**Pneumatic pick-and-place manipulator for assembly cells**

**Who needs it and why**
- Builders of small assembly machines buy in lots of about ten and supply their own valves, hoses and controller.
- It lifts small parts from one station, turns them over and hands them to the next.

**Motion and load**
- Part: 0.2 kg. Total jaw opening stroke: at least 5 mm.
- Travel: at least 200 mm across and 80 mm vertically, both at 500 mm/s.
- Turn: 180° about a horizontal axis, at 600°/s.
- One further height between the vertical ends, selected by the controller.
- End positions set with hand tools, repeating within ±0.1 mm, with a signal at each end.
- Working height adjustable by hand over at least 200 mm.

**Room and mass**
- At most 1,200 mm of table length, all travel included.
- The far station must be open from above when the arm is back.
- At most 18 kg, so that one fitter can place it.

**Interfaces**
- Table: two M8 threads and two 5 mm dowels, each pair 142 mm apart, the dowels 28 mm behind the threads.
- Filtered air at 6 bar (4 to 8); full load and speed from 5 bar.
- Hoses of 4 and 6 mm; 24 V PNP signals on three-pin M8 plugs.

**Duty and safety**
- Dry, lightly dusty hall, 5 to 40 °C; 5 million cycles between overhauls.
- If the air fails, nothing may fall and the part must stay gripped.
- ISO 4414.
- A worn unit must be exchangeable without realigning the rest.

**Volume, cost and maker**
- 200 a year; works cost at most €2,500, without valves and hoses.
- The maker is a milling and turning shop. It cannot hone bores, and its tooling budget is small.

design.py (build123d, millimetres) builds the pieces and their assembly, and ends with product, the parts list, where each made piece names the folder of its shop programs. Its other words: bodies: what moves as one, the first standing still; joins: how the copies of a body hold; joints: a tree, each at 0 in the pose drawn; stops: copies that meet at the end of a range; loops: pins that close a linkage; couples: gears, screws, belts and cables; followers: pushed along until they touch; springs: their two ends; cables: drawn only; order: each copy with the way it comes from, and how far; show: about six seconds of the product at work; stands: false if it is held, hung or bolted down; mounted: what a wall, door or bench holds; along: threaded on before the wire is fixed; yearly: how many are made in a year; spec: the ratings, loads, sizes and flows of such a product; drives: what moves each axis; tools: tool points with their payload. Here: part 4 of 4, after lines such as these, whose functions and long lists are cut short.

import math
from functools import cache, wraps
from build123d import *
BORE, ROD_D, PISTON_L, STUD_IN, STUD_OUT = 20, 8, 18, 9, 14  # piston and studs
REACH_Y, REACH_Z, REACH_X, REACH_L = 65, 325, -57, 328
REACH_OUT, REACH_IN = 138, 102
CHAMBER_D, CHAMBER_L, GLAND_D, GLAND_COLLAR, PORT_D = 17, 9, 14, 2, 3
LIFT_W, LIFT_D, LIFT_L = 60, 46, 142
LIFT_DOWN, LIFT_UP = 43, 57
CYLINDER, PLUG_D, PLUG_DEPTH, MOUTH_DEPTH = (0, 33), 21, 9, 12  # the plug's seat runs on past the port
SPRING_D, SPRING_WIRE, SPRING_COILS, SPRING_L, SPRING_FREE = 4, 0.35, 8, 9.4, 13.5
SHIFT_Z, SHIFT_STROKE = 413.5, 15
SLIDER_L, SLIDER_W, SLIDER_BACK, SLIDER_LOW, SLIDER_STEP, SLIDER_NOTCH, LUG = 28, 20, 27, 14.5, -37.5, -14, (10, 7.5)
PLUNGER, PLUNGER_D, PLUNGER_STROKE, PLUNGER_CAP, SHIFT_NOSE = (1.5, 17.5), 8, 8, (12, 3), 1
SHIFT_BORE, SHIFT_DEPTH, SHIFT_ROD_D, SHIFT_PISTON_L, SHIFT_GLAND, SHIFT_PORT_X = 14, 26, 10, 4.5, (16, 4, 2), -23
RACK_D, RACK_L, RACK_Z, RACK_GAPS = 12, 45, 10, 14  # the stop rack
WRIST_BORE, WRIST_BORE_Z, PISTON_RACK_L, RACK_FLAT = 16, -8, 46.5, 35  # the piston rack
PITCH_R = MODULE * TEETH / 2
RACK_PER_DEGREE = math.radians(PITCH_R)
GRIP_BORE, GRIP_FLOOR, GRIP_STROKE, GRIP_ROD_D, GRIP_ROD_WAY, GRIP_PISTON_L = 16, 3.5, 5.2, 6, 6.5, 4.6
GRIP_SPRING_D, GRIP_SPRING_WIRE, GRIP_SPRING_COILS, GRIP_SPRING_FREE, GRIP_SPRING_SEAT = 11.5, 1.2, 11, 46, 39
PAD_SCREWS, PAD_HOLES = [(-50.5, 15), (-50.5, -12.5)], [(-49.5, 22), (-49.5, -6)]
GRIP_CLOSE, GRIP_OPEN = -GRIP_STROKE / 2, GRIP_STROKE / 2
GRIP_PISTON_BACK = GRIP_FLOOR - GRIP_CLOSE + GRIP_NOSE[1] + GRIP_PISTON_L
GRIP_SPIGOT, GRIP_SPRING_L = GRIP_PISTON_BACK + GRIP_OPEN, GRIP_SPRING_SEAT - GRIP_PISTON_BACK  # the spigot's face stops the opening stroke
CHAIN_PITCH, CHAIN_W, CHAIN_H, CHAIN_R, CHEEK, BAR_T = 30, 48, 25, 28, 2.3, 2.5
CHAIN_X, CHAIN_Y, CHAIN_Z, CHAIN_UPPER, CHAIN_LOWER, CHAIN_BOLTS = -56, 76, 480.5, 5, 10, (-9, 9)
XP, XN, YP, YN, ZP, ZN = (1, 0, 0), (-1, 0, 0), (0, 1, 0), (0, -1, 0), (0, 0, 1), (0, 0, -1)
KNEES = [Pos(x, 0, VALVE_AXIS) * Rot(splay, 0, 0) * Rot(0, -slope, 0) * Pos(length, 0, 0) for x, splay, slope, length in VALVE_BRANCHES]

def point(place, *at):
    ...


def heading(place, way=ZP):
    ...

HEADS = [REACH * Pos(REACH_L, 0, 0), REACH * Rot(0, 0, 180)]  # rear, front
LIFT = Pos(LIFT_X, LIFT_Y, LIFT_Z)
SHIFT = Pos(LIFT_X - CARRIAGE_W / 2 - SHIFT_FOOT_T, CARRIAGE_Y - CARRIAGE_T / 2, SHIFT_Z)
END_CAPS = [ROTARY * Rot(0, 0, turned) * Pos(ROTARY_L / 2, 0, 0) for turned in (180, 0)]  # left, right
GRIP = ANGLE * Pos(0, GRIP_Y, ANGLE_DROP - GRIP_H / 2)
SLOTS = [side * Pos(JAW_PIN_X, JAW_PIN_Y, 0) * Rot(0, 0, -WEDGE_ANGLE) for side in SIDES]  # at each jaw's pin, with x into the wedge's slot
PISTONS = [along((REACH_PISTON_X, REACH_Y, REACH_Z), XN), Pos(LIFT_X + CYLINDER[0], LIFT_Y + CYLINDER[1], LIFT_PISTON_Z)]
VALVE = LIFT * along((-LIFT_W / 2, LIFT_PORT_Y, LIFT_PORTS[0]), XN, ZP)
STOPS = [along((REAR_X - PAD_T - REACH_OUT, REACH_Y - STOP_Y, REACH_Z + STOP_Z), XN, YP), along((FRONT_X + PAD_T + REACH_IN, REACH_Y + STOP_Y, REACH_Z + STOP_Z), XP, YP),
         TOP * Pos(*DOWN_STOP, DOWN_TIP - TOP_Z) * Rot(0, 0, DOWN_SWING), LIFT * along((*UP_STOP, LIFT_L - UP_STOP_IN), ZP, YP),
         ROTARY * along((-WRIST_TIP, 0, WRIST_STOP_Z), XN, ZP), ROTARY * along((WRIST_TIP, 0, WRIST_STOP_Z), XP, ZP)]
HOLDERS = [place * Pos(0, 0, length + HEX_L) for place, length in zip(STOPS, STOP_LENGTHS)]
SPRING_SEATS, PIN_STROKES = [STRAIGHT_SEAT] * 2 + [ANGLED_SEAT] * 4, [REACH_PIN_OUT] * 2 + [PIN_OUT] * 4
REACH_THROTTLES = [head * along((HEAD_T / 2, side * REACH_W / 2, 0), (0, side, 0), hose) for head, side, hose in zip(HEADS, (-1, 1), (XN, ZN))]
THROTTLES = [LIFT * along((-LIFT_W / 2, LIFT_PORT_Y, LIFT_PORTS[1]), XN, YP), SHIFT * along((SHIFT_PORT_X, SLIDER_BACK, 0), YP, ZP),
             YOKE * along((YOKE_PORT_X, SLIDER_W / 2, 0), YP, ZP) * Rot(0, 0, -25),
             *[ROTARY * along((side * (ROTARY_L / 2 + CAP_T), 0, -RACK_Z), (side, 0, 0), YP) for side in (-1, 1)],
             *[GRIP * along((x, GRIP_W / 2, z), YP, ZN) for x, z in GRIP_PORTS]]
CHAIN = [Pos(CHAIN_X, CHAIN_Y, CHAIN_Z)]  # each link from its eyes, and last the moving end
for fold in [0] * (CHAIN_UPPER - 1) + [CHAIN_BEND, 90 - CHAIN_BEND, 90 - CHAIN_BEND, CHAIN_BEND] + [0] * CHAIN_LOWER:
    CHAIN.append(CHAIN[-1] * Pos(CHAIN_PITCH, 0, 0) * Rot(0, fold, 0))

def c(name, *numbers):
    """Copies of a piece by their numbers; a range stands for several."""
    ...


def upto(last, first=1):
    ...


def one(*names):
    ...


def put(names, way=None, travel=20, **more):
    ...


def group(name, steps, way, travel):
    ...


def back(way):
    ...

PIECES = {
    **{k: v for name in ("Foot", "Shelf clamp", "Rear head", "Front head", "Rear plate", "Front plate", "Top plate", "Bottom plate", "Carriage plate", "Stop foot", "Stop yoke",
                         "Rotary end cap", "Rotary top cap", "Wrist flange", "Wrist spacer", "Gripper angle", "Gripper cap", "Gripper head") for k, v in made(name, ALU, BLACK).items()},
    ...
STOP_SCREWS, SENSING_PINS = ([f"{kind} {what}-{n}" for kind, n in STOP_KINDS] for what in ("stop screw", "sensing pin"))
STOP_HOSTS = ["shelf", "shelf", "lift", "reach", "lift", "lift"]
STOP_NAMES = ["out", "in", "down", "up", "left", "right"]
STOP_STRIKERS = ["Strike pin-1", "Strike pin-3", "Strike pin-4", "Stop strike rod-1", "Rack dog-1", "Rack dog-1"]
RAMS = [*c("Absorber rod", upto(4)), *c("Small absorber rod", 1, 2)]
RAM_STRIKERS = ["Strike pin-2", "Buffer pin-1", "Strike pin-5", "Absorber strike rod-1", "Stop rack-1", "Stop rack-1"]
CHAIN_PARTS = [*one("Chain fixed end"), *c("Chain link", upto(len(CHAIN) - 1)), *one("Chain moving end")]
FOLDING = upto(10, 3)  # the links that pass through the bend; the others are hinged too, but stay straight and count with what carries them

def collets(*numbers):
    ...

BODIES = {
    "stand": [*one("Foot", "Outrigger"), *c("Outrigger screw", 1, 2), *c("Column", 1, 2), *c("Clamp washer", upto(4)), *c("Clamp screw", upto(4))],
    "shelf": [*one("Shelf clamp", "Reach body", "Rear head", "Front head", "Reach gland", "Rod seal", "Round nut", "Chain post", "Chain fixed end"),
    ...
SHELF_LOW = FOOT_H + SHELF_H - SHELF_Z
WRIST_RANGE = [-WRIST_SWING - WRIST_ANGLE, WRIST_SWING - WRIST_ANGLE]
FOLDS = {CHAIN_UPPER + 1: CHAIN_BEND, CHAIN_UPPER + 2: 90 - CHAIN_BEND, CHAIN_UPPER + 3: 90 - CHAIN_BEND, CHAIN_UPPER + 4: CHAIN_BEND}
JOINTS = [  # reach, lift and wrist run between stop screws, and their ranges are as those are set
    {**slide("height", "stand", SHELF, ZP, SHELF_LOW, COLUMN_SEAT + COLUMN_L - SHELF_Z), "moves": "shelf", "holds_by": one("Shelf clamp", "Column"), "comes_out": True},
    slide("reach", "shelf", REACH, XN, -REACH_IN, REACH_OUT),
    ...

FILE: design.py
# Each angled holder is held on its stop screw by the holder screw and its nut, which draw the strap onto the spigot.
# Glands are pressed in with retaining compound, which seals their seats; pistons, and screws that have neither nut nor lock, are set with threadlocker. Both are left off this list
JOINS = [
    *[[column, "Foot-1", "clamp"] for column in c("Column", 1, 2)],
    *[[holder, head, "press"] for holder, head in zip(c("Wiper holder", upto(4)), one("Rear head") * 2 + one("Front head") * 2)],
    ["Reach gland-1", "Rear head-1", "press"], ["Buffer pin-1", "Front plate-1", "press"], ["Rack dog-1", "Stop rack-1", "press"], ["Keeper pin-1", "Stop slider-1", "press"],
    ["Stop gland-1", "Stop slider-1", "press"],
    *[[pin, host, "press"] for pin, host in zip(c("Strike pin", upto(5)), one("Rear plate", "Rear plate", "Front plate", "Lift body", "Lift body"))],
    *[[copy, host, "press"] for copies, host in ((c("Ball bush", upto(4)), "Lift body-1"), (one("Stop strike rod", "Absorber strike rod"), "Bottom plate-1"), (c("Stop pin", 1, 2), "Stop foot-1"),
                                                 (c("Slider bush", upto(4)), "Stop slider-1"), (c("Guide bush", upto(4)), "Reach body-1"), (c("Bearing inner ring", 1, 2), "Pinion-1"),
                                                 (c("Short dowel", 1, 2), "Gripper housing-1")) for copy in copies],
    *[[f"Jaw pin-{n}", f"Gripper jaw-{n}", "press"] for n in (1, 2)],
    *[[f"Round sensor-{n}", f"Collet ring-{n}", "clamp"] for n in upto(5)],
    *[[CHAIN_PARTS[n], CHAIN_PARTS[n + 1], "linked"] for n in range(len(CHAIN)) if n not in FOLDING and n + 1 not in FOLDING],
]


def piston_steps(n, rod):
    way = heading(PISTONS[n - 1])
    return [put(c("Piston", n)), put(c("Guide band", n), way), put(c("Piston cup", 2 * n - 1), back(way)), put(c("Piston cup", 2 * n), way), put(one(rod), back(way))]


def head_steps(n, head, way):
    return [put(one(head)), put(c("Wiper holder", 2 * n - 1, 2 * n), way), put(c("Wiper ring", 2 * n - 1, 2 * n), way), put(c("Head seal", n), back(way))]


def stop_steps(k, lock=None):
    """A stop screw with its pin and nut is screwed in; then come spring, holder and sensor."""
    way, across, side = heading(STOPS[k]), heading(STOPS[k], XN), heading(STOPS[k], YP)
    steps = group(f"{STOP_NAMES[k]} stop", [put([STOP_SCREWS[k]]), *([put([lock], back(way), 40)] if lock else []), put([SENSING_PINS[k]], back(way), 75), put(c("Pin clip", k + 1), across, 8)], way, 50)
    steps += [*([put(c("Pin cap", k - 1), way)] if k > 1 else []), put(c("Pin spring", k + 1), way)]
    if k < 2:
        return steps + [put(c("Straight holder", k + 1), way, 25), put(collets(k + 1), way), put(c("Round sensor", k + 1), way)]
    holder = [put(c("Angled holder", k - 1)), put(c("Square sensor", k - 1), side), put(c("Sensor screw", 2 * k - 3, 2 * k - 2), back(side))]
    clamp = [put(c("Holder strap", k - 1), side, 10), put(c("Holder screw", k - 1), back(side), 15), put(c("Holder nut", k - 1), side, 8)]
    return steps + group(f"{STOP_NAMES[k]} holder", holder, way, 22) + clamp


def end_cap_steps(n):
    way = heading(END_CAPS[n - 1], XP)
    return [*group(f"end cap {n}", [put(c("Rotary end cap", n)), put(c("Cap seal", n), back(way))], way, 20), put(c("End cap screw", upto(4 * n, 4 * n - 3)), way),
            put([f"{name}-{n}" for name in ("Small absorber", "Small absorber rod", "Small absorber cap")], way), put(c("Lock nut", n + 3), way, 35), put(c("Throttle", n + 3), way)]


U, W = heading(GRIP, XP), heading(GRIP, ZP)  # along the gripper, and up from it
GRIPPER_STEPS = [
    put(one("Gripper housing")), put(c("Short dowel", 1, 2), back(U)), put(one("Gripper rod seal"), back(U)), put(one("Gripper plate"), back(U)),
    put(one("Gripper head"), back(U)), put(c("Gripper head screw", 1, 2), back(U)),
    *group("jaws", [put(one("Gripper wedge")), *[step for n in (1, 2) for step in group(f"jaw {n}", [put(c("Gripper jaw", n)), put(c("Jaw pin", n), W, 25)], heading(SLOTS[n - 1], XN), 22)]], YP, 35),
    *group("gripper piston", [put(one("Gripper piston")), put(c("Small piston seal", 3), U)], U, 50), put(one("Grip spring"), U),
    *group("gripper cap", [put(one("Gripper cap")), put(one("Spigot seal"), back(U))], U, 30), put(c("Gripper cap screw", upto(4)), U, 30),
    put(one("Rear finger"), YP), put(one("Front finger"), YN), put(c("Finger screw", 1, 2) + c("Pad screw", 1, 2), YP), put(c("Finger screw", 3, 4) + c("Pad screw", 3, 4), YN),
    put(c("Throttle", 6, 7), YP, 8), put(c("Sleeve", 13, 14), W), put(one("Gripper angle"), W), put(c("Gripper screw", 1, 2), back(W), 40),
]
ROTARY_STEPS = [
    put(one("Rotary housing")), *group("piston rack", [put(one("Piston rack")), put(c("Small piston seal", 2), XP)], XP, 60),
    put(c("Small piston seal", 1), XN),  # with the rack pushed through, so that neither seal passes the pinion's window
    put(one("Stop rack"), XP, 60), put(one("Rack dog"), ZP, 25), put(one("Pinion"), YN, 40),
    put(["Bearing outer ring-1", "Bearing inner ring-1"], YN), put(["Bearing outer ring-2", "Bearing inner ring-2"], YP), put(one("Shaft circlip"), YP),
    *end_cap_steps(1), *end_cap_steps(2), put(one("Rotary top cap"), ZP), put(c("Top cap screw", upto(4)), ZN, 45),
    put(one("Wrist flange"), YN), put(one("Flange end screw"), YN), put(one("Flange set screw"), W), *stop_steps(4, "Lock nut-2"), *stop_steps(5, "Lock nut-3"),
]
SHIFT_STEPS = [
    put(one("Stop slider")), put(c("Slider bush", 1, 2), XN), put(c("Slider bush", 3, 4), XP),
    *group("yoke", [put(one("Stop yoke")), put(one("Stud seal"), XP), *group("stop piston", [
        put(one("Stop gland")), put(one("Stop rod seal"), XN), *group("stop piston head", [put(one("Stop piston")), put(one("Stop piston seal"), XP)], XP, 35)], XP, 15)], XN, 25),
    put(one("Stop plunger"), ZN, 55), put(one("Keeper pin"), XP), put(["Absorber-5", "Absorber rod-5"], ZP, 30), put(c("Absorber nut", 3), ZP, 65), put(c("Throttle", 2), YP),
    *[put(collets(n), XN) for n in (3, 4, 5)], put(c("Round sensor", 3, 4, 5), XN, 40), put(c("Throttle", 3), YP),
]
LIFT_STEPS = [
    put(one("Lift body")), put(c("Ball bush", 1, 2), ZN, 35), put(c("Ball bush", 3, 4), ZP, 35),
    *group("lift piston", piston_steps(2, "Lift piston rod"), ZN, 90),
    *group("lift plug", [put(one("Lift plug")), put(c("Plug seal", 1), ZN)], ZP, 15), put(c("Bore circlip", 1), ZP), put(c("Strike pin", 4, 5), ZP),
    *group("lift gland", [put(one("Lift gland")), put(c("Plug seal", 2), ZP), put(c("Rod seal", 2), ZP)], ZN, 90), put(c("Bore circlip", 2), ZN, 90),
    put(["Absorber-4", "Absorber rod-4"], ZP, 80), put(["Locking screw-3", "Locking tip-3"], XP, 30), *stop_steps(3, "Lock nut-1"),
    *group("lift frame", [put(one("Bottom plate")), put(one("Stop strike rod", "Absorber strike rod"), ZP), put(c("Rod shim", 2), ZP), put(c("Lift guide rod", 1, 2), ZP), put(c("Lift rod screw", 3, 4), ZN)], ZN, 200),
    put(c("Rod washer", 2), ZN), put(c("Rod nut", 2), ZN), put(one("Top plate"), ZP), put(c("Lift rod screw", 1, 2), ZP),
    put(c("Sleeve", 5, 6), XN), put(one("Stop dog"), XN), put(c("Dog fixing screw", 1, 2), XN), put(one("Dog screw"), ZN, 45), put(c("Lock nut", 6), ZN, 25),
    *group("check valve", [put(one("Check valve")), *[put(c("Valve elbow", n), heading(VALVE * KNEES[n - 1], XP), 6) for n in (2, 1)]], XN, 20), put(c("Throttle", 1), XN),
]
ORDER = [
    put(one("Foot")), put(one("Outrigger"), YP), put(c("Outrigger screw", 1, 2), YP), put(c("Column", 1, 2), ZP, 65), put(one("Shelf clamp"), ZP, 240),
    *[put(c(name, n, n + 1), way, 45) for n, way in ((1, XN), (3, XP), (5, XN), (7, XP)) for name in ("Clamp washer", "Clamp screw")],
    put(c("Large sleeve", 1, 2), ZP),
    *group("reach body", [
        put(one("Reach body")), *[put(c(name, n, n + 1), way, 35) for n, way in ((1, XP), (3, XN)) for name in ("Guide bush", "Oil felt")],
        *group("reach piston", piston_steps(1, "Reach piston rod"), XP, 140),
        *group("rear head", [*head_steps(1, "Rear head", XP), *group("reach gland", [put(one("Reach gland")), put(c("Rod seal", 1), XP)], XN, 20)], XP, 180),
        *group("front head", head_steps(2, "Front head", XN), XN, 20),
        put(c("Head screw", upto(4)), XP, 25), put(c("Head screw", upto(8, 5)), XN, 25), put(c("Port ring", 1, 2), YP), put(c("Port plug", 1, 2), YP), put(c("Reach throttle", 1, 2), YN),
        *group("out absorber", [put(["Absorber-1", "Absorber rod-1", "Absorber knob-1"]), put(one("Round nut"), XP, 35)], XN, 35),
        put(["Absorber-2", "Absorber rod-2", "Absorber knob-2"], XP, 50), *stop_steps(0), *stop_steps(1),
        put(c("Absorber nut", 2), XN, 35), *[put([f"Locking screw-{n}", f"Locking tip-{n}"], ZP) for n in (1, 2)]], ZP, 20),
    put(c("Shelf screw", upto(4)), ZN, 30),
    *group("reach frame", [
        put(one("Front plate")), put(["Strike pin-3", "Buffer pin-1"], XP), put(c("Reach guide rod", 1, 2), XP), put(c("Rod screw", 3, 4), XN), put(c("Sleeve", 1, 2), XN),
        *group("lift", LIFT_STEPS, XN, 20), put(c("Module screw", upto(3)), XP)], XN, 520),
    *group("rear plate", [put(one("Rear plate")), put(c("Strike pin", 1, 2), XN), put(one("Rod shim"), XN)], XP, 20), put(c("Rod screw", 1, 2), XP), put(one("Rod washer"), XP), put(one("Rod nut"), XP),
    put(c("Large sleeve", upto(6, 3)), YN),
    put(one("Carriage plate"), YN), put(c("Carriage screw", upto(4)), YN), put(c("Sleeve", 7, 8), YN), *group("rotary module", ROTARY_STEPS, YN, 20), put(c("Module screw", 6, 7), YP),
    put(["Absorber-3", "Absorber rod-3"], ZP, 35), put(one("Absorber nut"), ZP, 65), *stop_steps(2, "Stop nut-1"),
    put(c("Sleeve", 3, 4), XN), put(one("Stop foot"), XN), put(c("Module screw", 4, 5), XN), put(c("Stop pin", 1, 2), XN),
    *group("intermediate stop", SHIFT_STEPS, XN, 65), put(c("Yoke screw", 1, 2), XN),
    put(c("Sleeve", 9, 10), YN), put(one("Wrist spacer"), YN), put(c("Sleeve", 11, 12), YN), *group("gripper", GRIPPER_STEPS, YN, 20), put(c("Angle screw", 1, 2), YN, 25),
    put(one("Chain post"), ZP), put(c("Post screw", 1, 2), ZP, 12), put(one("Chain arm"), YN, 70), put(c("Arm screw", 1, 2), YN), put(one("Chain tray"), YP, 55),
    put(one("Chain fixed end"), ZN), put(c("Fixed end screw", 1, 2), ZN, 40), put(c("Chain nut", 1, 2), ZP), put(one("Chain moving end"), ZP), put(one("Line guard"), ZP, 30), put(c("Chain screw", 1, 2), ZP, 40),
    *[put([link], in_place="opened") for link in CHAIN_PARTS[1:-1]],  # each link's cheeks are spread over the pins of the one before
]

AIR = 0.6  # N/mm2 in the supply, 0.8 at most
area = lambda bore, rod=0: math.pi * (bore**2 - rod**2) / 4


def cylinder(joint, by, bore, rod, speed, lever=1):
    return {"joint": joint, "by": one(*by) if isinstance(by, tuple) else by, "rated": round(AIR * area(bore, rod) * lever, 2), "peak": round(AIR * 4 / 3 * area(bore, rod) * lever, 2), "speed": speed}


def flow(mouth, chamber, bore=2):
    return {"of": "air", "bar": 10 * AIR, "in": mouth, "out": chamber, "bore": bore}


SMALL_MOUTH, LARGE_MOUTH = (20, 0, 8), (25, 0, 11.3)  # in the throttles' push-in sockets
FLOWS = [
    flow(point(REACH_THROTTLES[0], *LARGE_MOUTH), point(HEADS[0], -20, 0, 7), PORT_D), flow(point(REACH_THROTTLES[1], *LARGE_MOUTH), point(HEADS[1], -20, 0, 0), PORT_D),
    flow(point(THROTTLES[0], *SMALL_MOUTH), point(LIFT, *CYLINDER, LIFT_L - 20)), flow(point(VALVE * KNEES[0], 6, 0, -10.4), point(LIFT, CYLINDER[0] + 7, CYLINDER[1], 20)),
    flow(point(THROTTLES[1], *SMALL_MOUTH), point(SHIFT, SHIFT_PORT_X, 6, 0)), flow(point(THROTTLES[2], *SMALL_MOUTH), point(SHIFT, SHIFT_DEPTH - SLIDER_L - 5, 0, 0)),
    *[flow(point(THROTTLES[3 + n], *SMALL_MOUTH), point(END_CAPS[n], -2, 0, -RACK_Z)) for n in (0, 1)],
    flow(point(THROTTLES[5], *SMALL_MOUTH), point(GRIP, GRIP_FLOOR + 1.5, 5.5, 0)), flow(point(THROTTLES[6], *SMALL_MOUTH), point(GRIP, GRIP_SPIGOT - 1, 7, 0)),
]


def root(rising, low, high):
    while high - low > 1e-4:
        middle = (low + high) / 2
        low, high = (low, middle) if rising(middle) > 0 else (middle, high)
    return low


def chain_pins(upper):
    """The chain's pins as (x, z) from the first: on an upper run of that length, a half circle and the lower run."""
    def track(s):
        turned = min(max((s - upper) / CHAIN_R, 0), math.pi)
        return min(s, upper) + CHAIN_R * math.sin(turned) - max(s - upper - math.pi * CHAIN_R, 0), CHAIN_R * (math.cos(turned) - 1)
    runs = [0]
    for _ in CHAIN[1:]:
        runs.append(root(lambda s: math.dist(track(s), track(runs[-1])) - CHAIN_PITCH, runs[-1], runs[-1] + 1.2 * CHAIN_PITCH))
    return [track(s) for s in runs]


def chain_folds(reach):
    """How the chain rolls when the slide stands at reach; its first and last folding link follow by themselves."""
    pins = chain_pins(root(lambda upper: chain_pins(upper)[-1][0] - (CHAIN_UPPER - CHAIN_LOWER) * CHAIN_PITCH + reach, 0, REACH_L))
    slopes = [math.degrees(math.atan2(abs(z1 - z0), x1 - x0)) for (x0, z0), (x1, z1) in zip(pins, pins[1:])]
    return {f"chain {n}": round(slopes[n - 1] - slopes[n - 2] - FOLDS.get(n, 0), 2) for n in FOLDING[1:-1]}


def stroke(seconds, **moves):
    """A stroke of the reach slide with what moves meanwhile, each from and to, in steps that the chain can follow."""
    count = math.ceil(abs(moves["reach"][1] - moves["reach"][0]) / 20)
    poses = [{joint: round(start + (end - start) * k / count, 3) for joint, (start, end) in moves.items()} for k in upto(count)]
    return [{"move": {**pose, **chain_folds(pose["reach"])}, "seconds": round(seconds / count, 3), "steady": True} for pose in poses]


product = {
    "name": "Pneumatic pick-and-place handler on a twin-column stand",
    "yearly": 200,
    "pieces": PIECES,
    "bodies": BODIES,
    "joins": JOINS,
    "joints": JOINTS,
    "drives": [
        cylinder("reach", ("Reach body", "Piston"), BORE, ROD_D, 500),
        cylinder("lift", ["Lift body-1", "Piston-2"], BORE, ROD_D, 500),
        cylinder("intermediate stop", ("Stop piston", "Stop slider"), SHIFT_BORE, SHIFT_ROD_D, 150),
        cylinder("wrist", ("Rotary housing", "Piston rack"), WRIST_BORE, 0, 600, PITCH_R / 1000),
        cylinder("grip", ("Gripper housing", "Gripper piston"), GRIP_BORE, GRIP_ROD_D, 50),
    ],
    "tools": [{"on": "Gripper head-1", "at": point(GRIP, PAD_SCREWS[0][0], 0, 0), "payload_kg": 0.2}],
    "stops": [
        *[{"joint": joint, "at": at, "between": [STOP_STRIKERS[k], STOP_SCREWS[k]]} for k, (joint, at) in enumerate((
            ("reach", REACH_OUT), ("reach", -REACH_IN), ("lift", -LIFT_DOWN), ("lift", LIFT_UP), ("wrist", WRIST_RANGE[1]), ("wrist", WRIST_RANGE[0])))],
        {"joint": "height", "at": SHELF_LOW, "between": one("Shelf clamp", "Foot")},
        {"joint": "plunger", "at": -PLUNGER_STROKE, "between": one("Stop plunger", "Keeper pin")}, {"joint": "plunger", "at": 0, "between": one("Stop plunger", "Stop slider")},
        {"joint": "intermediate stop", "at": 0, "between": one("Stop slider", "Stop foot")}, {"joint": "intermediate stop", "at": SHIFT_STROKE, "between": one("Stop gland", "Stop yoke")},
        {"joint": "grip", "at": GRIP_CLOSE, "between": one("Gripper piston", "Gripper housing")}, {"joint": "grip", "at": GRIP_OPEN, "between": one("Gripper piston", "Gripper cap")},
    ],

    "couples": [{"follows": rack_name.lower(), "drive": "wrist", "ratio": RACK_PER_DEGREE, "between": one(rack_name, "Pinion")} for rack_name in ("Piston rack", "Stop rack")],
    "loops": [
        *[{"between": ["grip", f"{side} jaw"], "type": "slot", "at": point(place, 0, 0, 0), "axis": heading(place), "along": heading(place, XP)} for side, place in zip(("rear", "front"), SLOTS)],
        {"between": [f"chain {FOLDING[-1]}", "reach"], "at": point(CHAIN[FOLDING[-1]], 0, 0, 0), "axis": YP},
    ],
    "followers": [
        *[{"joint": f"{name} pin", "between": [SENSING_PINS[k], STOP_STRIKERS[k]], "toward": -1} for k, name in enumerate(STOP_NAMES)],
        *[{"joint": f"{name} absorber", "between": [RAMS[k], RAM_STRIKERS[k]], "toward": -1} for k, name in enumerate(STOP_NAMES)],
        {"joint": "plunger", "between": one("Stop plunger", "Dog screw"), "toward": -1},
        {"joint": "plunger absorber", "between": ["Absorber rod-5", "Stop plunger-1"], "toward": -1},
    ],
    "springs": [
        *[{"copy": f"Pin spring-{k + 1}", "from": [f"{name} pin", point(HOLDERS[k], 0, 0, z - SPRING_L)], "to": [STOP_HOSTS[k], point(HOLDERS[k], 0, 0, z)]}
          for k, (name, z) in enumerate(zip(STOP_NAMES, SPRING_SEATS))],
        {"copy": "Grip spring-1", "from": ["grip", point(GRIP, GRIP_PISTON_BACK, 0, 0)], "to": ["wrist", point(GRIP, GRIP_SPRING_SEAT, 0, 0)]},
    ],
    # The handler is sold without valves, hoses and leads: it ends at its push-in ports and M8 plugs, and the user lays his lines through the chain and ties them to the line guard.
    # It runs bolted down with two M8 screws, behind the user's guard. With the full payload at full speed it needs 5 bar.
    # Air, 6 bar (4 to 8), filtered, from a soft-start dump valve that the stop button vents, through five 5/2 valves:
    #   reach: Reach throttle-1 out, -2 in, 6 mm; lift: Throttle-1 down, Check valve-1 up, with its pilot from the down line, 4 mm;
    #   intermediate stop: Throttle-2 withdraws, -3 engages; wrist: Throttle-4 and -5; gripper: Throttle-6 opens, -7 shuts; all 4 mm.
    # Vented, the check valve holds the lift up and the gripper's spring holds the part.
    # 24 V DC, 0.1 A from the controller, to nine PNP inputs: Round sensor-1 out, -2 in, -3 engaged, -4 landed, -5 withdrawn;
    #   Square sensor-1 down, -2 up, -3 and -4 the wrist's ends.
    # The intermediate stop is never shifted under load: its valve switches only while Square sensor-2 reports the lift up, and the lift goes down only on "engaged" or "withdrawn".
    "cables": [],
    "order": ORDER,
    "show": [
        {"move": {"lift": LIFT_UP, "wrist": WRIST_RANGE[1], "grip": GRIP_OPEN}, "seconds": 0.5},
        {"move": {"intermediate stop": SHIFT_STROKE}, "seconds": 0.2},
        {"move": {"lift": -LIFT_DOWN}, "seconds": 0.5},
        {"move": {"grip": GRIP_CLOSE}, "seconds": 0.3},
        {"move": {"lift": LIFT_UP}, "seconds": 0.6},
        *stroke(0.8, reach=(0, REACH_OUT), wrist=WRIST_RANGE[::-1]),
        {"move": {"intermediate stop": 0}, "seconds": 0.2},
        {"move": {"lift": 0}, "seconds": 0.5},
        {"move": {"grip": GRIP_OPEN}, "seconds": 0.3},
        {"move": {"lift": LIFT_UP}, "seconds": 0.5},
        *stroke(1.2, reach=(REACH_OUT, -REACH_IN), wrist=WRIST_RANGE),
        *stroke(0.6, reach=(-REACH_IN, 0), wrist=(WRIST_RANGE[1], 0)),
        {"move": {"lift": 0, "grip": 0}, "seconds": 0.4},
    ],
    "stands": False,
    "mounted": ["Foot-1"],
    "spec": {"grams": 14500, "volts": 24, "flows": FLOWS},
}
